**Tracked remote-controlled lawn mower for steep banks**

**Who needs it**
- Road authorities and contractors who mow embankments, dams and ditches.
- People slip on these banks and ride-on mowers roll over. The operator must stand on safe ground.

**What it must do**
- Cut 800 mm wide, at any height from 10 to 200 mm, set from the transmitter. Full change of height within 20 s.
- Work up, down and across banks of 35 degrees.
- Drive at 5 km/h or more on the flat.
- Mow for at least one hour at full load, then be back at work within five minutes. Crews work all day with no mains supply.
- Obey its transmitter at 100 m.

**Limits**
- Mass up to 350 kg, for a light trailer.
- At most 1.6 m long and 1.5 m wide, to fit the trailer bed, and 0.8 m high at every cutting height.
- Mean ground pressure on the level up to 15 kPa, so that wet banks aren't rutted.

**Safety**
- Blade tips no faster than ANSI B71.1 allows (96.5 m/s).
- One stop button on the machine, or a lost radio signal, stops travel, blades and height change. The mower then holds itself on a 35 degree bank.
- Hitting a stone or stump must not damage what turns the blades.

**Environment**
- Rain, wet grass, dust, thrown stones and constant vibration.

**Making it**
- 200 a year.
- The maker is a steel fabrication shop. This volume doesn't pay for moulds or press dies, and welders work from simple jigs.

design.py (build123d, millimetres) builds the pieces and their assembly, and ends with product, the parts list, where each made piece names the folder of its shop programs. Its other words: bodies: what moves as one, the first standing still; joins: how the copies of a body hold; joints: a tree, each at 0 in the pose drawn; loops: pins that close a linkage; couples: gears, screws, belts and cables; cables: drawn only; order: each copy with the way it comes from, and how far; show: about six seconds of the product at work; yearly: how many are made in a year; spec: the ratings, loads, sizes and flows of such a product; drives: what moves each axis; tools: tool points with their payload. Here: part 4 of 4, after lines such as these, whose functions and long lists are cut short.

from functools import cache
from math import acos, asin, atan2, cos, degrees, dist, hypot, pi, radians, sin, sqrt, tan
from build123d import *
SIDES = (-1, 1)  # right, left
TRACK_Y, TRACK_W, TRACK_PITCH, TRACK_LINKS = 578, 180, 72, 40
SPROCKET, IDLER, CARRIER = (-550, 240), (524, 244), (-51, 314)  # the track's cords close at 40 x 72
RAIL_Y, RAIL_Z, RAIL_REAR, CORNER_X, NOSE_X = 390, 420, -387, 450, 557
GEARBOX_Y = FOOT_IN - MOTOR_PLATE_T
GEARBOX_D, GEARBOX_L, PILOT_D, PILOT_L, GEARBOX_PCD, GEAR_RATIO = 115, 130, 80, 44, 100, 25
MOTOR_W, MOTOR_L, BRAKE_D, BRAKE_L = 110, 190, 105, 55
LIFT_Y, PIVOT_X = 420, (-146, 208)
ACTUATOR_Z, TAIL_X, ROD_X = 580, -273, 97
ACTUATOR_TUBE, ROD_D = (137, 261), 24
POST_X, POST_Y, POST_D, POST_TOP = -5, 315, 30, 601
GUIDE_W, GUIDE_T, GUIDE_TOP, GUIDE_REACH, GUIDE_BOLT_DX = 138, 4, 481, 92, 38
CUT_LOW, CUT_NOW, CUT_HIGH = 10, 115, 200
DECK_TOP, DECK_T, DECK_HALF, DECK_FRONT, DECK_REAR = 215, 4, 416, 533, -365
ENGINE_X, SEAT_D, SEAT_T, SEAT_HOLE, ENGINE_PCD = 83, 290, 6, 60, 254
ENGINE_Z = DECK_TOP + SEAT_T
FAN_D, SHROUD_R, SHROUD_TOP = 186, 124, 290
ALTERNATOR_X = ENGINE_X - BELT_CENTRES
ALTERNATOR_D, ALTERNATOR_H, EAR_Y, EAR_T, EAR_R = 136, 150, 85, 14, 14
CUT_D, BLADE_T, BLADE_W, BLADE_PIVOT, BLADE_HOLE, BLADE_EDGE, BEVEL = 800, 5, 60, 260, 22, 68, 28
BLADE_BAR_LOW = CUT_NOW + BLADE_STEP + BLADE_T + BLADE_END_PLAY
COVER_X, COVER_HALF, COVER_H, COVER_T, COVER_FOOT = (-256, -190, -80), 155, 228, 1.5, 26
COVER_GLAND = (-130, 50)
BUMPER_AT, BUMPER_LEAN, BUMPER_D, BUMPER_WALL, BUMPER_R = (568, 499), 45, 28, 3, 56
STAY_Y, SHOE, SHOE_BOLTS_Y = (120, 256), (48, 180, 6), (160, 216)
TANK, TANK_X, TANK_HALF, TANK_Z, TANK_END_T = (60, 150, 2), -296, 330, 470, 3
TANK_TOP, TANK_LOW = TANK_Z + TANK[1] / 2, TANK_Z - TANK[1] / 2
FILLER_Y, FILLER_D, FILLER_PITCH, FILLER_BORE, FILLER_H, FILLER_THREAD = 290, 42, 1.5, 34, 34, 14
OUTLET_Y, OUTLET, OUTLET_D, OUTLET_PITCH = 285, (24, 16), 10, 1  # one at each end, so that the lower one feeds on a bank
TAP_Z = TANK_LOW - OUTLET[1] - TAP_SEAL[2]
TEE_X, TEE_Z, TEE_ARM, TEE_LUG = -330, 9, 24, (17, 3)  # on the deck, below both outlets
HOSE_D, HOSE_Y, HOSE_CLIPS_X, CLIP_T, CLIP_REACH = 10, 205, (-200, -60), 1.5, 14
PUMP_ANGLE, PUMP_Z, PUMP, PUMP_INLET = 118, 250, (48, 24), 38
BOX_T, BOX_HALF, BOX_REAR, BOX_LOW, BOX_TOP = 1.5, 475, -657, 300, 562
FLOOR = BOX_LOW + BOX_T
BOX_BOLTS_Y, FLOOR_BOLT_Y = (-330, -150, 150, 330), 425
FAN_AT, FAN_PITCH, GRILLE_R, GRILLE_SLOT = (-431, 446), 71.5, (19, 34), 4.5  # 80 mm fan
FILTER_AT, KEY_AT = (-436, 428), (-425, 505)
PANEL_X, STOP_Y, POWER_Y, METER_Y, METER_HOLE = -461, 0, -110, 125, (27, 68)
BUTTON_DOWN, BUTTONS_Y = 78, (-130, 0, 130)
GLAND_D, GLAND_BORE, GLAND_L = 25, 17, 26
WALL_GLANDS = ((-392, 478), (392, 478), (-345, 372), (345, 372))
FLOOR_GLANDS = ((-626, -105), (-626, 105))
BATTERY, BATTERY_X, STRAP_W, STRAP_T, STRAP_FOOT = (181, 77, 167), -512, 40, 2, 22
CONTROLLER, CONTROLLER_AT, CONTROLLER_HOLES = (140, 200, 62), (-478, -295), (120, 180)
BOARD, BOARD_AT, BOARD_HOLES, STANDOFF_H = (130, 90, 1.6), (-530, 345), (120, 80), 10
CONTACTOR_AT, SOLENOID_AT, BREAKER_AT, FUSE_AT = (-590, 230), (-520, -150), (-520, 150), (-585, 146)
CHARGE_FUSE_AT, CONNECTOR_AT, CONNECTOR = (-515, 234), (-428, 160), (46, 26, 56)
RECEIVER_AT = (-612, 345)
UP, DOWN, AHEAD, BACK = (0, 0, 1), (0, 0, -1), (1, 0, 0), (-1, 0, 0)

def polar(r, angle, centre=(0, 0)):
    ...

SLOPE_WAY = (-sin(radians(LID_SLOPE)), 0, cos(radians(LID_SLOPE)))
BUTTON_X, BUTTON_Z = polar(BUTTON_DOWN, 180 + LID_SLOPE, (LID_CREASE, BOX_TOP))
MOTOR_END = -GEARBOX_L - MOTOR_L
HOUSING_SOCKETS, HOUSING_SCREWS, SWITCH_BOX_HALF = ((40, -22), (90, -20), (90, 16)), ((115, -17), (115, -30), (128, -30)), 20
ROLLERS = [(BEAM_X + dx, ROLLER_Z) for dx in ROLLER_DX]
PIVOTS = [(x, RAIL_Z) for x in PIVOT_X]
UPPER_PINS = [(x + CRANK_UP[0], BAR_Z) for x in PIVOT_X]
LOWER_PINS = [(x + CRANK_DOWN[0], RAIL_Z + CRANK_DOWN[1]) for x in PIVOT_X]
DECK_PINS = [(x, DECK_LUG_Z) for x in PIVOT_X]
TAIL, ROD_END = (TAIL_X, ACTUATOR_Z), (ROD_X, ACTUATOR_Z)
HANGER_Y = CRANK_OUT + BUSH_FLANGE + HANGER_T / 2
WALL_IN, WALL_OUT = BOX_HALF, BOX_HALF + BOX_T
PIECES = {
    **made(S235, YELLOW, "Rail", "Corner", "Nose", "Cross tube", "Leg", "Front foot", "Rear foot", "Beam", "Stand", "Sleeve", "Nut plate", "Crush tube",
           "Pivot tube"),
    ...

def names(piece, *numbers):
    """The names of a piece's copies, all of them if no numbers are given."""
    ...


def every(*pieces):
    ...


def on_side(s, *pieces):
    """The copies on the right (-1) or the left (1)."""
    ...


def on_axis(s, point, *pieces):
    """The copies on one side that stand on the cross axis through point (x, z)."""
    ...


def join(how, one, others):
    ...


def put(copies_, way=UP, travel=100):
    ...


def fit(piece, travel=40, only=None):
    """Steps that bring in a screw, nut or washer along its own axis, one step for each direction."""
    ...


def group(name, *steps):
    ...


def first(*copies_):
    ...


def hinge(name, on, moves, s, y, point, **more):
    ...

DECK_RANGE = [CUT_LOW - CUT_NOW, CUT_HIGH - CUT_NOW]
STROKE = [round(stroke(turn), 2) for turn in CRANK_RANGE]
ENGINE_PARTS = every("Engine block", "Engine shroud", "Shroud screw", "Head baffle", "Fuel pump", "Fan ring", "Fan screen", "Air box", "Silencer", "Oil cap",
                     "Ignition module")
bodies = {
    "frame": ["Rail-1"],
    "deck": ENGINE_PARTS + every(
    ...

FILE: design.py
# The alternator slides 19 forward and 25 back in its slots, and each idler fork 30 each way in its sleeve; once set, they count as fixed
joints = [
    {"name": "deck", "type": "slide", "on": "frame", "moves": "deck", "at": [POST_X, POST_Y, GUIDE_TOP], "axis": UP, "range": DECK_RANGE},
    {"name": "cutter", "type": "hinge", "on": "deck", "moves": "cutter", "at": [ENGINE_X, 0, ENGINE_Z], "axis": DOWN},
    {"name": "alternator", "type": "hinge", "on": "deck", "moves": "alternator rotor", "at": [ALTERNATOR_X, 0, DECK_TOP], "axis": DOWN},
    # Spinning flings each blade out; what it can't cut swings it back
    *[{"name": blade, "type": "hinge", "on": "cutter", "moves": blade, "at": [ENGINE_X + s * BLADE_PIVOT, 0, BLADE_BAR_LOW - BLADE_T / 2], "axis": UP,
       "holds_by": "load"} for blade, s in (("first blade", 1), ("second blade", -1))],
]
couples = [{"follows": "alternator", "drive": "cutter", "between": ["Alternator rotor-1", "Pulley-1"], "belt": "Belt-1"}]
# The governor holds 2,200 rpm: 92 m/s at the blade tips, where ANSI B71.1 allows 96.5, and 4,900 rpm at the alternator.
drives = [{"joint": "cutter", "by": ["Engine block-1", "Crankshaft-1"], "rated": 29, "peak": 32, "speed": 2200 * 6}]
loops, joins, running_gear, lift_steps = [], [], [], []

for s, side, n in zip(SIDES, ("right", "left"), (1, 2)):
    out, inward = (0, s, 0), (0, -s, 0)
    one = lambda piece: f"{piece}-{n}"

    # MIG-welded frame, idler fork, wheels, drive carrier, coupling bar, deck, bumper, tank and box
    legs = on_side(s, "Leg")
    joins += join("weld", one("Rail"), [one("Corner"), "Cross tube-1", one("Upright"), *legs, *on_side(s, "Pivot tube")])
    joins += join("weld", one("Corner"), ["Nose-1"])
    joins += join("weld", one("Rear foot"), legs[:1]) + join("weld", one("Front foot"), legs[1:])
    joins += join("weld", one("Beam"), on_side(s, "Rear foot", "Front foot", "Stand", "Sleeve")) + join("weld", one("Sleeve"), [one("Nut plate")])
    joins += join("weld", one("Slider"), on_side(s, "Slider cap", "Fork root", "Wear strip")) + join("weld", one("Fork root"), on_side(s, "Fork cheek"))
    joins += join("weld", one("Idler"), [one("Idler hub")]) + join("weld", one("Sprocket"), [one("Sprocket hub")])
    joins += join("weld", one("Motor plate"), names("Tie")) + join("weld", one("Bar"), on_side(s, "Bar lug"))
    joins += join("weld", "Deck plate-1", on_side(s, "Post foot", "Jack lug", "Side skirt", "Long rib", "Post rib") + [one("Cross rib")])
    joins += [[cross, other, "weld"] for cross in names("Cross rib") for other in on_side(s, "Side skirt", "Long rib", "Post rib")]
    joins += join("press", one("Long rib"), names("Guard nut", 3 * n - 2, 3 * n - 1, 3 * n)) + join("press", one("Cross rib"), names("Guard nut", 6 + n))
    joins += join("weld", one("Side skirt"), on_side(s, "Deck lug") + ["Front apron-1", "Rear apron-1"])
    joins += [[stay_, other, "weld"] for stay_ in on_side(s, "Inner stay", "Outer stay") for other in ("Bumper bow-1", one("Bumper shoe"))]
    joins += join("weld", one("Tank end"), ["Tank-1", one("Tank foot")])

    # Track: the gearmotor turns the sprocket, and the track turns the other wheels
    sprocket = f"{side} sprocket"
    bodies[sprocket] = on_side(s, "Sprocket", "Sprocket hub", "Output shaft", "Sprocket key", "Sprocket washer", "Sprocket screw")
    bodies[f"{side} rotor"] = [one("Motor rotor")]
    joints += [hinge(sprocket, "frame", sprocket, s, TRACK_Y, SPROCKET),
               hinge(f"{side} rotor", "frame", f"{side} rotor", s, GEARBOX_Y - GEARBOX_L - MOTOR_L / 2, SPROCKET)]
    couples += [{"follows": f"{side} rotor", "drive": sprocket, "ratio": GEAR_RATIO, "between": [one("Motor rotor"), one("Output shaft")], "unit": True}]
    # The two rated torques pull 2,170 N, which takes the mower up 40 degrees; on the flat it runs at 6 km/h
    drives += [{"joint": sprocket, "by": [one("Motor stator"), one("Motor rotor")], "rated": 112, "peak": 224, "speed": 900, "brake": True}]
    wheels = [(f"{side} roller {k}", point, "Roller", "Roller", "Roller") for k, point in enumerate(ROLLERS, 1)]
    wheels += [(f"{side} idler", IDLER, "Idler", "Idler", "Idler hub"), (f"{side} carrier", CARRIER, "Carrier", "Carrier roller", "Carrier roller")]
    for name, point, kind, wheel, hub in wheels:
        wheel, hub, pin = on_axis(s, point, wheel, hub, f"{kind} axle")
        inner, outer = on_axis(s, point, f"{kind} inner ring"), on_axis(s, point, f"{kind} outer ring")
        bodies[name] = sorted({wheel, hub}) + outer
        joints += [hinge(name, "frame", name, s, TRACK_Y, point)]
        couples += [{"follows": name, "drive": sprocket, "between": [wheel, one("Sprocket")], "belt": one("Track")}]
        joins += join("press", pin, inner) + join("press", hub, outer)
        joins += join("glue", pin, on_axis(s, point, f"{kind} spacer"))  # retaining compound
        running_gear += [group(name, first(hub), *[put([wheel], out, 50)] * (wheel != hub), put([pin], out, 130),
                               *[put([a, b], (0, e, 0), 40) for a, b, e in zip(inner, outer, SIDES)],
                               *[put([ring], (0, e, 0), 20) for ring, e in zip(on_axis(s, point, f"{kind} spacer"), SIDES)])]

    # Lift: the actuator pushes the bar, the bar turns both cranks, and the hangers raise the deck
    # The clevis pins are free in all their holes; they count with the bar or the frame
    bar, case, rod = f"{side} bar", f"{side} actuator", f"{side} rod"
    bodies[bar] = on_side(s, "Bar", "Bar lug") + [name for pin in (*UPPER_PINS, ROD_END) for name in on_axis(s, pin, "Short pin", "Long pin", "Clip")]
    bodies[case], bodies[rod] = on_side(s, "Actuator housing", "Actuator tail", "Actuator motor", "Actuator screw", "Actuator tube"), [one("Actuator rod")]
    for end, pivot, lower, lug, link_ in zip(("rear", "front"), PIVOTS, LOWER_PINS, DECK_PINS, on_side(s, "Hanger")):
        crank, hanger = f"{side} {end} crank", f"{side} {end} hanger"
        bodies[crank] = on_axis(s, pivot, "Crank", "Crank bush") + on_axis(s, lower, "Hanger bush", "Hanger washer", "Hanger screw")
        bodies[hanger] = [link_]
        joints += [hinge(crank, "frame", crank, s, LIFT_Y, pivot), hinge(hanger, crank, hanger, s, HANGER_Y, lower)]
        loops += [{"between": [hanger, "deck"], "at": [lug[0], s * HANGER_Y, lug[1]], "axis": [0, 1, 0]}]
        joins += [[*bodies[crank][:2], "press"]]
        lift_steps += [group(crank, first(bodies[crank][0]), put(bodies[crank][1:2], inward, 20)), put([f"@{crank}"], out, 40)]
    joints += [hinge(bar, f"{side} rear crank", bar, s, LIFT_Y, UPPER_PINS[0]), hinge(case, "frame", case, s, LIFT_Y, TAIL),
               {"name": f"{side} lift", "type": "slide", "on": case, "moves": rod, "at": [TAIL_X + ACTUATOR_TUBE[1], s * LIFT_Y, ACTUATOR_Z],
                "axis": AHEAD, "range": STROKE}]
    loops += [{"between": [a, bar], "at": [pin[0], s * LIFT_Y, pin[1]], "axis": [0, 1, 0]}
              for a, pin in ((f"{side} front crank", UPPER_PINS[1]), (rod, ROD_END))]
    drives += [{"joint": f"{side} lift", "by": [one("Actuator housing"), one("Actuator rod")], "rated": 3000, "peak": 3500, "speed": 8,
                "brake": True}]  # it has no brake: its lead screw locks itself

joins += join("weld", "Deck plate-1", ["Front apron-1", "Rear apron-1", "Engine seat-1"]) + join("weld", "Bumper hoop-1", every("Bumper loop", "Bumper bow"))
hosts = ["Rail-1"] * 2 + ["Rail-2"] * 2 + ["Cross tube-1"] * len(BOX_BOLTS_Y) + ["Nose-1"] * 2 * len(SHOE_BOLTS_Y) + names("Rail")
joins += [[host, tube, "weld"] for host, tube in zip(hosts, names("Crush tube"))] + join("weld", "Tie-1", names("Tie tube"))
joins += join("weld", "Tank-1", every("Filler neck", "Outlet boss")) + join("weld", "Box tray-1", ["Right wall-1", "Left wall-1"])
joins += join("press", "Box tray-1", every("Clinch nut", "Strap nut", "Standoff", "Stud")) + join("press", "Deck plate-1", names("Deck nut"))
joins += join("snap", "Lid-1", ["Voltmeter-1"]) + join("press", "Lid-1", names("Lid pin"))
joins += join("weld", "Box tray-1", names("Battery stop")) + [["Bumper loop-1", "Bumper loop-2", "weld"]]
joins += [[pad, back, "glue"] for pad, back in zip(names("Battery pad"), names("Battery stop") + ["Battery strap-1"] * 3)]  # self-adhesive
joins += [["Receiver-1", "Box tray-1", "glue"]]  # foam tape

LEFT, RIGHT = (0, 1, 0), (0, -1, 0)
BUMPER_UP = (-sin(radians(BUMPER_LEAN)), 0, cos(radians(BUMPER_LEAN)))
# Each weldment is powder coated before anything is fitted to it
order = [
    # Frame weldment
    first("Cross tube-1"), put(["Rail-1"], RIGHT), put(["Rail-2"], LEFT), put(names("Corner"), AHEAD), put(["Nose-1"], AHEAD),
    *fit("Crush tube", 60), *fit("Pivot tube", 60), put(names("Leg"), DOWN),
    *[step for s in SIDES for step in (put(on_side(s, "Upright", "Front foot", "Rear foot"), (0, s, 0)), put(on_side(s, "Beam"), (0, s, 0)))],
    put(every("Stand", "Sleeve")), put(names("Nut plate"), UP, 60),

    # Rollers and idlers
    *running_gear,
    *[put([f"@{side} roller {k}"], DOWN, 130) for side in ("right", "left") for k in range(1, 5)], put(["@right carrier"], UP, 60),
    put(["@left carrier"], UP, 60),
    *fit("Roller washer"), *fit("Roller screw", 155), *fit("Roller nut", 25), *fit("Carrier washer"), *fit("Carrier screw", 95), *fit("Carrier axle nut", 15),
    *[step for s, side in zip(SIDES, ("right", "left")) for step in (
        group(f"{side} fork", first(*on_side(s, "Slider")), put(on_side(s, "Slider cap"), BACK), put(on_side(s, "Fork root"), AHEAD),
              put(on_side(s, "Fork cheek"), AHEAD), *fit("Wear strip", 20, on_side(s, "Wear strip"))),
        put([f"@{side} fork"], AHEAD, 180), put([f"@{side} idler"], AHEAD, 150),
        group(f"{side} tensioner", first(*on_side(s, "Tension screw")), put(on_side(s, "Tension nut"), AHEAD, 80)), put([f"@{side} tensioner"], BACK, 50))],
    *fit("Idler washer"), *fit("Idler screw", 105), *fit("Idler nut", 20),

    # Track drives. The carrier is tacked while it is bolted between the frame's feet, so that it fits them, and welded out on the bench
    group("drive carrier", first(*names("Tie")), *fit("Tie tube", 50), put(["Motor plate-1"], RIGHT), put(["Motor plate-2"], LEFT)),
    put(["@drive carrier"], BACK, 120),
    *fit("Carrier bolt"), *fit("Carrier nut"),
    *[step for s, side in zip(SIDES, ("right", "left")) for step in (
        {"put": on_side(s, "Gearbox", "Output shaft", "Motor stator", "Motor rotor", "Motor brake"), "path": [[0, -s * 105, 0], [-200, 0, 0]]},
        put(on_side(s, "Gearbox screw"), (0, s, 0), 40), put(on_side(s, "Sprocket key"), AHEAD, 15),
        group(f"{side} sprocket", first(*on_side(s, "Sprocket hub")), put(on_side(s, "Sprocket"), (0, s, 0), 40)), put([f"@{side} sprocket"], (0, s, 0), 70))],
    *fit("Sprocket washer"), *fit("Sprocket screw"),

    # Deck, built on the bench and raised into the frame. A jig holds both post feet parallel while they are welded.
    group("deck", first("Deck plate-1"), put(names("Side skirt"), DOWN), put(every("Front apron", "Rear apron"), DOWN),
          group("ribs", first(*names("Cross rib")), put(every("Long rib", "Post rib"), DOWN, 50), *fit("Guard nut", 10)), put(["@ribs"], DOWN, 120),
          put(every("Engine seat", "Post foot", "Jack lug")),
          *[put(on_side(s, "Deck lug"), (0, s, 0), 30) for s in SIDES], *fit("Deck nut", 110),
          put(["Front flap-1"], AHEAD), put(["Front strip-1"], AHEAD), put(["Rear flap-1"], BACK), put(["Rear strip-1", "Rear shield-1"], BACK),
          put(["Rear strip-2"], AHEAD, 30), *fit("Flap screw"), *fit("Flap nut", 20), put(names("Post")), *fit("Post bolt"),
          put(every("Alternator", "Alternator rotor")), *fit("Alternator bolt"), *fit("Alternator washer"), *fit("Alternator nut"),
          group("right jack", first("Jack screw-1"), put(["Jack nut-1"], BACK, 45)), group("left jack", first("Jack screw-2"), put(["Jack nut-2"], BACK, 45)),
          put(["@right jack"], AHEAD, 32), put(["@left jack"], AHEAD, 32),
          put(ENGINE_PARTS + ["Crankshaft-1"], UP, 120), *fit("Engine bolt"), put(["Crank key-1"], AHEAD, 10), put(["Pulley-1"], DOWN),
          {"put": ["Belt-1"], "in_place": "wound"},  # endless: laid on with the alternator slid forward, then tensioned
          put(["Belt guard-1"], DOWN), *fit("Guard screw"),
          group("cutter", first("Blade bar-1"), put(names("Blade"), DOWN), *fit("Blade bolt"), *fit("Blade nut"), put(["Cutter hub-1"], UP, 30),
                *[{"put": [nut], "path": [[s * 30, 0, 0]]} for s, nut in zip(SIDES, names("Drive nut"))], *fit("Drive screw")),
          put(["@cutter"], DOWN), *fit("Crank washer"), *fit("Crank bolt", 60),
          group("cover", first("Alternator cover-1"), *fit("Cover gland", 20), *fit("Cover gland nut", 20)), put(["@cover"], UP, 250), *fit("Cover screw"),
          put(every("Fuel tee", "Hose clip"), UP, 30), *fit("Hose screw")),
    # The guides are fitted to the posts, and tightened once the deck has run free through its travel
    put(["@deck"], DOWN, 420), put(names("Guide bracket"), UP, 220), put(names("Guide shim"), UP, 120), *fit("Guide bolt", 70), *fit("Guide nut", 100),
    put(names("Linear bearing"), UP, 240), *fit("Bearing screw"), *fit("Bearing nut", 125), *fit("Post washer"), *fit("Post screw"),

    # Electrical box and tank
    group("box", first("Box tray-1"), put(["Right wall-1"], RIGHT), put(["Left wall-1"], LEFT), put(names("Battery stop")),
          put(names("Battery pad", 1, 2)),
          *fit("Clinch nut", 10), *fit("Strap nut", 10), put(every("Standoff", "Stud"), DOWN, 20), *fit("Gland", 20), *fit("Gland nut", 20),
          put(every("Controller", "Contactor", "Starter solenoid", "Breaker", "Fuse holder", "Charge fuse", "Lid connector", "Receiver", "Relay board"), UP, 60),
          *fit("Stud nut", 80), *fit("Board screw"),
          put(["Fan-1"], LEFT, 30), put(["Air filter-1", "Key switch-1"], LEFT, 60), *fit("Fan screw"), *fit("Switch nut", 50, ["Switch nut-3"])),
    {"put": ["@box"], "path": [[0, 0, 4], [-40, 0, 0], [0, 0, 30], [-300, 0, 0]]},
    *fit("Box bolt", 70), *fit("Box washer", 20), *fit("Box nut", 20), *fit("Floor washer", 20), *fit("Floor bolt", 60), *fit("Floor nut", 20),
    put(["Battery-1"], UP, 280), put(["Battery-2"], UP, 280),
    group("strap", first("Battery strap-1"), put(names("Battery pad", 3, 4, 5), AHEAD, 60)), put(["@strap"], UP, 280), *fit("Strap bolt"),
    group("lid", first("Lid-1"), put(every("Lid pin", "Stop button", "Power button", "Voltmeter"), UP, 60), *fit("Push button"),
          *fit("Switch nut", 50, names("Switch nut", 1, 2)), *fit("Button nut")),
    put(["@lid"], UP, 280), *fit("Lid screw"),
    group("tank", first("Tank-1"), put(["Filler neck-1"]), put(names("Outlet boss"), DOWN), *fit("Tank end"),
          *[put(on_side(s, "Tank foot"), (0, s, 0)) for s in SIDES],
          put(names("Tap seal"), DOWN), put(names("Fuel tap"), DOWN), put(["Fuel cap-1"])),
    put(["@tank"], UP, 260), *fit("Tank washer"), *fit("Tank bolt", 70),
    *[{"put": on_side(s, "Tank nut"), "path": [[0, 0, -16], [0, s * 60, 0]]} for s in SIDES],

    # Lift
    *lift_steps, *fit("Pivot pin", 85), *fit("Pivot nut", 30), *fit("Hanger bush", 15), *[put(on_side(s, "Hanger"), (0, s, 0), 15) for s in SIDES],
    *fit("Hanger washer", 15), *fit("Hanger screw", 25),
    *[step for s, side in zip(SIDES, ("right", "left")) for step in (
        group(f"{side} bar", first(*on_side(s, "Bar")), put(on_side(s, "Bar lug"))), put([f"@{side} bar"], UP, 40),
        put(bodies[f"{side} actuator"] + bodies[f"{side} rod"], UP, 80))],
    *fit("Short pin"), *fit("Long pin", 45), put(names("Clip"), BACK, 14),

    # Bumper and tracks
    group("bumper", first("Bumper hoop-1"), {"put": ["Bumper bow-1"], "from": [-v for v in BUMPER_UP], "travel": 60}, put(["Bumper loop-1"], RIGHT, 400),
          put(["Bumper loop-2"], LEFT, 400),
          put(every("Inner stay", "Outer stay"), DOWN, 30), put(names("Bumper shoe"), DOWN, 20)),
    {"put": ["@bumper"], "path": [[0, 0, 10], [200, 0, 0]]}, *fit("Bumper bolt", 70),
    *[{"put": names(piece), "path": [[0, 0, 15], [80, 0, 0]]} for piece in ("Bumper washer", "Bumper nut")],
    {"put": names("Track"), "in_place": "wound"},  # endless: levered on from the side with the idler run back, then tensioned
]


def cable(d, finish, *points):
    """A point is (x, y, z), then its direction if that is fixed, then its body if that isn't the frame."""
    spots = [Vector(p[:3]) for p in points]
    through = []
    for k, (x, y, z, *more) in enumerate(points):
        free = (spots[k] - spots[max(k - 1, 0)]).normalized() + (spots[(k + 1) % len(spots)] - spots[k]).normalized() if 0 < k < len(spots) - 1 else None
        way = next((m for m in more if not isinstance(m, str)), free)
        through.append([next((m for m in more if isinstance(m, str)), "frame"), [x, y, z], [round(v, 3) for v in Vector(way).normalized()]])
    return {"d": d, "finish": finish, "through": through}


def through_wall(gland, dy=0):
    y, z = WALL_GLANDS[gland]
    return [(RAIL_REAR - 14, y + dy, z, AHEAD), (RAIL_REAR + GLAND_L + 2, y + dy, z, AHEAD)]


def through_floor(gland):
    return [(*FLOOR_GLANDS[gland], BOX_LOW + 36, DOWN), (*FLOOR_GLANDS[gland], BOX_LOW - GLAND_L, DOWN)]


def to_motor(s):
    """From a floor gland, round a quarter circle, into the motor's socket."""
    (x, y), z, way = FLOOR_GLANDS[1], BOX_LOW - GLAND_L, (0, s, 0)
    r = z - SOCKET[2]
    middle = polar(r, 225, (y + r, z))
    return [*through_floor(int(s > 0)), (x, s * middle[0], middle[1], (0, s, -1)), (x, s * (y + r), SOCKET[2], way), (SOCKET[0], s * SOCKET[1], SOCKET[2], way)]


def to_deck(s, k):
    """From a lower wall gland through the cover's gland, in a loop that takes up the deck's travel; k is -1 for the inner lead and 1 for the outer."""
    x, y, z, inward = COVER_GLAND[0] + 4 * k, WALL_GLANDS[3][0] + 4 * k, DECK_TOP + COVER_GLAND[1], (0, -s, 0)
    return [*through_wall(2 + (s > 0), 4 * s * k), (-190, s * (y + 14), 352), (x + 14, s * (y - 55), 290, "deck"),
            (x, s * (COVER_HALF + GLAND_L + 2), z, inward, "deck"), (x, s * (COVER_HALF - 10), z, inward, "deck")]


def pole_x(k):
    return CONNECTOR_AT[0] + 4 * (k - 4.5)


def from_plug(k):
    """Up from the lid's plug and round the service loop, which lets the lid be lifted 300 and unplugged."""
    x, y = pole_x(k), CONNECTOR_AT[1]
    return [(x, y, FLOOR + CONNECTOR[2], UP), (x, y + 50, 418, LEFT), (x, 300, 428), (x, 340, 468, UP), (x, 300, 506), (x, y + 20, 500, RIGHT)]


def from_socket(k):
    x, y = pole_x(k), CONNECTOR_AT[1] + CONNECTOR[1] / 2
    return [(x, y, FLOOR + 26, LEFT), (x - 4, y + 42, FLOOR + 52)]


RED_LEAD, BLACK_LEAD = "red rubber", "black rubber"
POLE_X, POLE_Z, POLE_Y = BATTERY_X + BATTERY[0] / 2 - 14, FLOOR + BATTERY[2] + 6, BATTERY[1] / 2 + 24
BREAKER_IN, BREAKER_OUT = [(BREAKER_AT[0] + s * 27, BREAKER_AT[1], FLOOR + 48) for s in (1, -1)]
CONTACTOR_IN, CONTACTOR_OUT = [(CONTACTOR_AT[0], CONTACTOR_AT[1] + s * 13, FLOOR + 76) for s in SIDES]
SOLENOID_OUT, SOLENOID_IN = [(SOLENOID_AT[0], SOLENOID_AT[1] + s * 13, FLOOR + 74) for s in SIDES]
FUSE_OUT, FUSE_IN = [(FUSE_AT[0], FUSE_AT[1] + s * 17, FLOOR + 30) for s in SIDES]
CHARGE_OUT, CHARGE_IN = [(CHARGE_FUSE_AT[0], CHARGE_FUSE_AT[1] + s * 17, FLOOR + 40) for s in SIDES]
POWER_IN, POWER_OUT = [(PANEL_X + s * 4, POWER_Y, BOX_TOP - 38) for s in SIDES]
STOP_COIL, STOP_RUN = [[(PANEL_X + s * 4, STOP_Y + y, BOX_TOP - 48) for s in SIDES] for y in (-5, 5)]
KEY_IN, KEY_OUT = [(KEY_AT[0] + s * 4, WALL_OUT - 42, KEY_AT[1]) for s in SIDES]
TERMINAL_X, TERMINAL_Z = CONTROLLER_AT[0] - CONTROLLER[0] / 2 - 14, FLOOR + 26
BOARD_TOP = BOX_LOW + STANDOFF_H + BOARD[2]
SOCKET = (SPROCKET[0] - MOTOR_W / 2 - 9, GEARBOX_Y + MOTOR_END + 6, SPROCKET[1] - 12)
OUTPUT_X, OUTPUT_Z = ALTERNATOR_X - 20, DECK_TOP + ALTERNATOR_H + 12
HOSE_Z, PUMP_END = DECK_TOP + CLIP_T + HOSE_D / 2, (*polar(SHROUD_R + PUMP[1] / 2, PUMP_ANGLE, (ENGINE_X, 0)), ENGINE_Z + PUMP_Z - PUMP_INLET)
# The board's terminal blocks and headers, in its own coordinates
BOARD_PORTS = {"supply": (-44, 36), "right actuator": (-24, 36), "left actuator": (-4, 36), "starter": (16, 36), "engine": (36, 36),
               "receiver": (-38, -38), "buttons": (-14, -38), "contactor": (14, -36), "fan": (36, -36), "stop": (6, -13)}
port = {name: (BOARD_AT[0] + y, BOARD_AT[1] - x, BOARD_TOP) for name, (x, y) in BOARD_PORTS.items()}


def from_board(name, high=50):
    return [(*port[name], UP), (*port[name][:2], BOARD_TOP + high, UP)]


# Supply: two 12 V 20 Ah batteries in series. The alternator (28 V, 90 A, 16 mm2) feeds their plus pole through its own 100 A fuse, so it never
#   loses them. The 150 A breaker behind that pole cuts off every load; the leads that it guards are 25 mm2.
#   24 V drive rail, limited to 70 A by the controller: breaker, contactor, controller. Each track motor (75 A, 150 A peak) has one cable from the
#     controller: three 10 mm2 phases, its Hall sensors, and its brake (1 A) from the controller's brake output.
#   24 V starting rail, 80 A: contactor, starter solenoid, starter; it returns by the engine's earth strap and the alternator's minus lead.
#   24 V control rail, 2.5 mm2: breaker, 20 A fuse, power button, board (15 A fuse). The voltmeter hangs on it. Two 30 A relays on the board reverse
#     both actuators (3 A each, 1.5 mm2); at rest they short the motors.
#   24 V run rail, 4 A: from the board's stop plug through the key switch and one contact of the stop button, and back. It alone feeds the coils of
#     all five relays, the solenoid's coil (2 A), the contactor's coil (0.5 A), the engine's run valve and ignition relay (1 A) and the fan (0.1 A).
#   5 V rail, 0.3 A, from the run rail: the board's processor, which reads the three buttons (up, down, start), and the receiver, whose pulses go
#     to the board and to the controller.
#   So the stop button, or the key, kills lift, starter, engine and tracks, and both brakes close. The button's other contact lies in the contactor's
#     coil lead. Letting it out restarts the processor with all relays open, until the transmitter arms the mower again.
cables = [
    # Batteries and drive rail
    cable(9, RED_LEAD, (POLE_X, 48 - POLE_Y, POLE_Z, LEFT), (POLE_X, POLE_Y - 48, POLE_Z, LEFT)),
    cable(9, RED_LEAD, (POLE_X, POLE_Y, POLE_Z, LEFT), (-462, 122, 448), (-488, 146, 392), (*BREAKER_IN, DOWN)),
    cable(9, RED_LEAD, (*BREAKER_OUT, (-1, 0, 0.6)), (-584, 176, 372), (*CONTACTOR_IN, LEFT)),
    cable(9, RED_LEAD, (*CONTACTOR_OUT, UP), (-608, 214, 424), (-632, 130, 430), (-632, -110, 430, RIGHT), (-622, -212, 374),
          (TERMINAL_X, -232, TERMINAL_Z, AHEAD)),
    cable(9, BLACK_LEAD, (POLE_X, -POLE_Y, POLE_Z, RIGHT), (-480, -150, 465), (-580, -232, 420), (-606, -250, 362), (TERMINAL_X, -250, TERMINAL_Z, AHEAD)),
    cable(16, BLACK_LEAD, (TERMINAL_X, -310, TERMINAL_Z, BACK), (-612, -292, 336), (-630, -236, 368), (-628, -170, 400, LEFT), (-626, -124, 382),
          *to_motor(-1)),
    cable(16, BLACK_LEAD, (TERMINAL_X, -340, TERMINAL_Z, BACK), (-620, -322, 346), (-640, -262, 394), (-641, -150, 416, LEFT), (-630, 40, 400, LEFT),
          (-626, 86, 382), *to_motor(1)),
    # Alternator, earth strap and starter
    cable(7, RED_LEAD, (*BREAKER_IN, LEFT), (-504, 186, 352), (*CHARGE_OUT, (-0.3, 1, -0.3))),
    cable(7, RED_LEAD, (*CHARGE_IN, (0.5, 1, 0.5)), (-462, 320, 368), *to_deck(1, -1), (-134, 104, 296, "deck"), (-160, 80, 362, "deck"),
          (OUTPUT_X, 30, OUTPUT_Z, RIGHT, "deck")),
    cable(7, BLACK_LEAD, (POLE_X, -POLE_Y, POLE_Z, RIGHT), (-446, -150, 440), (-452, -290, 388), *to_deck(-1, -1), (-134, -104, 296, "deck"),
          (-160, -80, 362, "deck"), (OUTPUT_X, -30, OUTPUT_Z, LEFT, "deck")),
    cable(7, BLACK_LEAD, (OUTPUT_X, -30, OUTPUT_Z, AHEAD, "deck"), (-100, -30, 386, "deck"), (ENGINE_X - 112, -30, ENGINE_Z + 140, AHEAD, "deck")),
    cable(9, RED_LEAD, (*CONTACTOR_OUT, UP), (-578, 204, 448), (-562, 60, 488, RIGHT), (-556, -60, 488, RIGHT), (-530, -130, 440), (*SOLENOID_IN, DOWN)),
    cable(7, RED_LEAD, (*SOLENOID_OUT, RIGHT), (-496, -240, 380), (-456, -326, 374), *to_deck(-1, 1), (-106, -116, 268, "deck"), (-60, -118, 274, "deck"),
          (0, -176, 286, "deck"), (80, -206, 298, "deck"), (ENGINE_X + 34, -167, ENGINE_Z + 80, LEFT, "deck")),
    # Run rail: board, key switch, stop button, board
    cable(4, RED_LEAD, *from_board("stop", 40), (-470, 376, 450), (-434, 402, 503), (*KEY_IN, LEFT)),
    cable(4, RED_LEAD, *from_socket(9), (-410, 290, 390), (-408, 366, 446), (-416, 404, 502), (*KEY_OUT, LEFT)),
    cable(4, RED_LEAD, *from_plug(9), (-440, 46, 492), (*STOP_RUN[1], UP)),
    cable(4, RED_LEAD, *from_plug(8), (-452, 46, 486), (*STOP_RUN[0], UP)),
    cable(4, RED_LEAD, *from_socket(8), (-490, 310, 392), (*port["stop"], DOWN)),
    # Engine, contactor, starter solenoid and fan
    cable(7, BLACK_LEAD, *from_board("engine", 36), (-462, 340, 384), *to_deck(1, 1), (-108, 116, 268, "deck"), (-60, 114, 276, "deck"),
          (30, 132, 310, "deck"), (ENGINE_X + 50, 125, ENGINE_Z + 110, AHEAD, "deck")),
    cable(4, BLACK_LEAD, *from_socket(7), (-510, 300, 400), (*port["contactor"], DOWN)),
    cable(4, BLACK_LEAD, *from_plug(7), (-440, 30, 490), (*STOP_COIL[1], UP)),
    cable(4, BLACK_LEAD, *from_plug(6), (-462, 30, 486), (*STOP_COIL[0], UP)),
    cable(4, BLACK_LEAD, *from_socket(6), (-500, 232, 398), (-552, 230, 398), (CONTACTOR_AT[0] + 18, CONTACTOR_AT[1], FLOOR + 62, DOWN)),
    cable(4, BLACK_LEAD, *from_board("starter", 110), (-540, 160, 484), (-548, -90, 486), (-548, -150, 410),
          (SOLENOID_AT[0] - 15, SOLENOID_AT[1], FLOOR + 56, DOWN)),
    cable(4, BLACK_LEAD, *from_board("fan", 70), (-622, 200, 450), (-622, -200, 450, RIGHT), (-540, -400, 420),
          (FAN_AT[0] - 40, 12 - WALL_IN, FAN_AT[1] - 20, AHEAD)),
    # Actuators
    cable(9, BLACK_LEAD, *from_board("left actuator", 90), (-460, 386, 468), *through_wall(1, -2), (-290, 380, 478), (-200, 374, 492), (-152, 356, 560),
          (TAIL_X + 112, LIFT_Y - SWITCH_BOX_HALF, ACTUATOR_Z + 24, LEFT, "left actuator")),
    cable(9, BLACK_LEAD, *from_board("right actuator", 130), (-500, 280, 496), (-520, 0, 496, RIGHT), (-505, -290, 492), (-460, -382, 480), *through_wall(0),
          (-290, -380, 478), (-200, -372, 486), (-156, -362, 526), (TAIL_X + 112, SWITCH_BOX_HALF - LIFT_Y, ACTUATOR_Z - 24, RIGHT, "right actuator")),
    # Control rail: breaker, fuse, power button, board
    cable(4, RED_LEAD, (*BREAKER_OUT, BACK), (-570, 158, 350), (*FUSE_IN, DOWN)),
    cable(4, RED_LEAD, *from_socket(5), (-490, 200, 384), (-560, 128, 376), (*FUSE_OUT, DOWN)),
    cable(4, RED_LEAD, *from_plug(5), (-432, 0, 492), (-448, -86, 494), (*POWER_IN, UP)),
    cable(4, RED_LEAD, *from_plug(4), (-437, 0, 492), (-444, -84, 494), (*POWER_OUT, UP)),
    cable(4, RED_LEAD, *from_socket(4), (-470, 340, 396), (*port["supply"], DOWN)),
    cable(4, BLACK_LEAD, *from_board("supply"), (-560, 290, 440), (-552, 70, 496), (-490, -30, 490), (POLE_X, -POLE_Y, POLE_Z, AHEAD)),
    # Voltmeter and buttons
    cable(4, BLACK_LEAD, *from_plug(3), (-452, 140, 510), (PANEL_X, METER_Y, BOX_TOP - 22, UP)),
    cable(4, BLACK_LEAD, *from_socket(3), (-476, 344, 388), (*port["supply"], DOWN)),
    *[cable(3, BLACK_LEAD, *from_plug(k), (-500, y + 26, 494), (-546, y + 6, 486), (*(Vector(BUTTON_X, y, BUTTON_Z) - Vector(SLOPE_WAY) * 34), (-1, 0, 0.2)))
      for k, y in enumerate(BUTTONS_Y[::-1])],
    cable(5, BLACK_LEAD, *from_socket(1), (-520, 320, 404), (*port["buttons"], DOWN)),
    # Receiver; its antenna leaves the steel box beside the left actuator's cable
    cable(3, BLACK_LEAD, *from_board("receiver", 24), (-592, 380, 350), (RECEIVER_AT[0] + 6, RECEIVER_AT[1] + 19, FLOOR + 19, DOWN)),
    cable(3, BLACK_LEAD, (RECEIVER_AT[0] - 6, RECEIVER_AT[1] + 19, FLOOR + 19, UP), (-626, 300, 400), (-626, 160, 440, RIGHT), (-626, -200, 440, RIGHT),
          (-620, -340, 400), (TERMINAL_X, -362, TERMINAL_Z, AHEAD)),
    cable(3, BLACK_LEAD, (RECEIVER_AT[0], RECEIVER_AT[1] + 26, FLOOR + 8, LEFT), (-596, 424, 350), (-480, 410, 460), *through_wall(1, 5),
          (-290, 387, 478, AHEAD)),
    # Fuel hoses: from each tap down to the tee, with slack for the deck's travel; along the deck to the pump; on to the carburettor
    *[cable(HOSE_D, BLACK_LEAD, (TANK_X, s * (OUTLET_Y - 30), TAP_Z - 14, (0, -s, 0)), (-285, s * 150, 355), (-364, s * 130, 240, "deck"),
            (TEE_X, s * TEE_ARM, DECK_TOP + TEE_Z, (0, -s, 0), "deck")) for s in SIDES],
    cable(HOSE_D, BLACK_LEAD, (TEE_X + TEE_ARM, 0, DECK_TOP + TEE_Z, AHEAD, "deck"), (-272, 48, HOSE_Z, LEFT, "deck"), (-272, 150, HOSE_Z, LEFT, "deck"),
          *[(x + dx, HOSE_Y, HOSE_Z, AHEAD, "deck") for x, dx in zip(HOSE_CLIPS_X, (-16, 10))], (4, 186, 270, "deck"), (18, 128, 380, "deck"),
          (*PUMP_END, UP, "deck")),
    cable(7, BLACK_LEAD, (PUMP_END[0] + 20, PUMP_END[1] + 12, ENGINE_Z + PUMP_Z, (1, 0.5, 0), "deck"), (86, 150, 430, "deck"), (100, 148, 378, "deck"),
          (ENGINE_X + 50, 145, ENGINE_Z + 135, AHEAD, "deck")),
]

product = {
    "name": "Tracked remote-controlled slope mower, 800 mm cut",
    "yearly": 200,
    "pieces": PIECES,
    "bodies": bodies,
    "joins": joins,
    "joints": joints,
    "loops": loops,
    "couples": couples,
    "drives": drives,
    "tools": [{"on": "Blade bar-1", "at": [ENGINE_X, 0, CUT_NOW], "payload_kg": 0}],
    "cables": cables,
    "order": order,
    "show": [
        {"move": {"right lift": STROKE[0] * 0.85, "left lift": STROKE[0] * 0.85, "cutter": 1080}, "seconds": 1.5},
        {"move": {"right sprocket": 360, "left sprocket": 360, "cutter": 3240}, "seconds": 2, "steady": True},
        {"move": {"right sprocket": 540, "left sprocket": 180, "cutter": 4320}, "seconds": 1, "steady": True},
        {"move": {"right lift": STROKE[1], "left lift": STROKE[1], "cutter": 5400}, "seconds": 1.5},
    ],
    "spec": {
        "size": [1420, 1320, None], "grams": 300000, "volts": 24,
        "work": [{"drive": f"{side} lift", "by": "motor", "out": "deck", "travel": CUT_HIGH - CUT_LOW, "newtons": 450,
                  "rated": 3000} for side in ("right", "left")],
        "flows": [{"of": "petrol", "bar": 0.02, "in": [TANK_X, FILLER_Y, TANK_TOP + FILLER_H / 2],
                   "out": [TANK_X, s * (OUTLET_Y - 27), TAP_Z - 14], "bore": 4} for s in SIDES],
    },
}
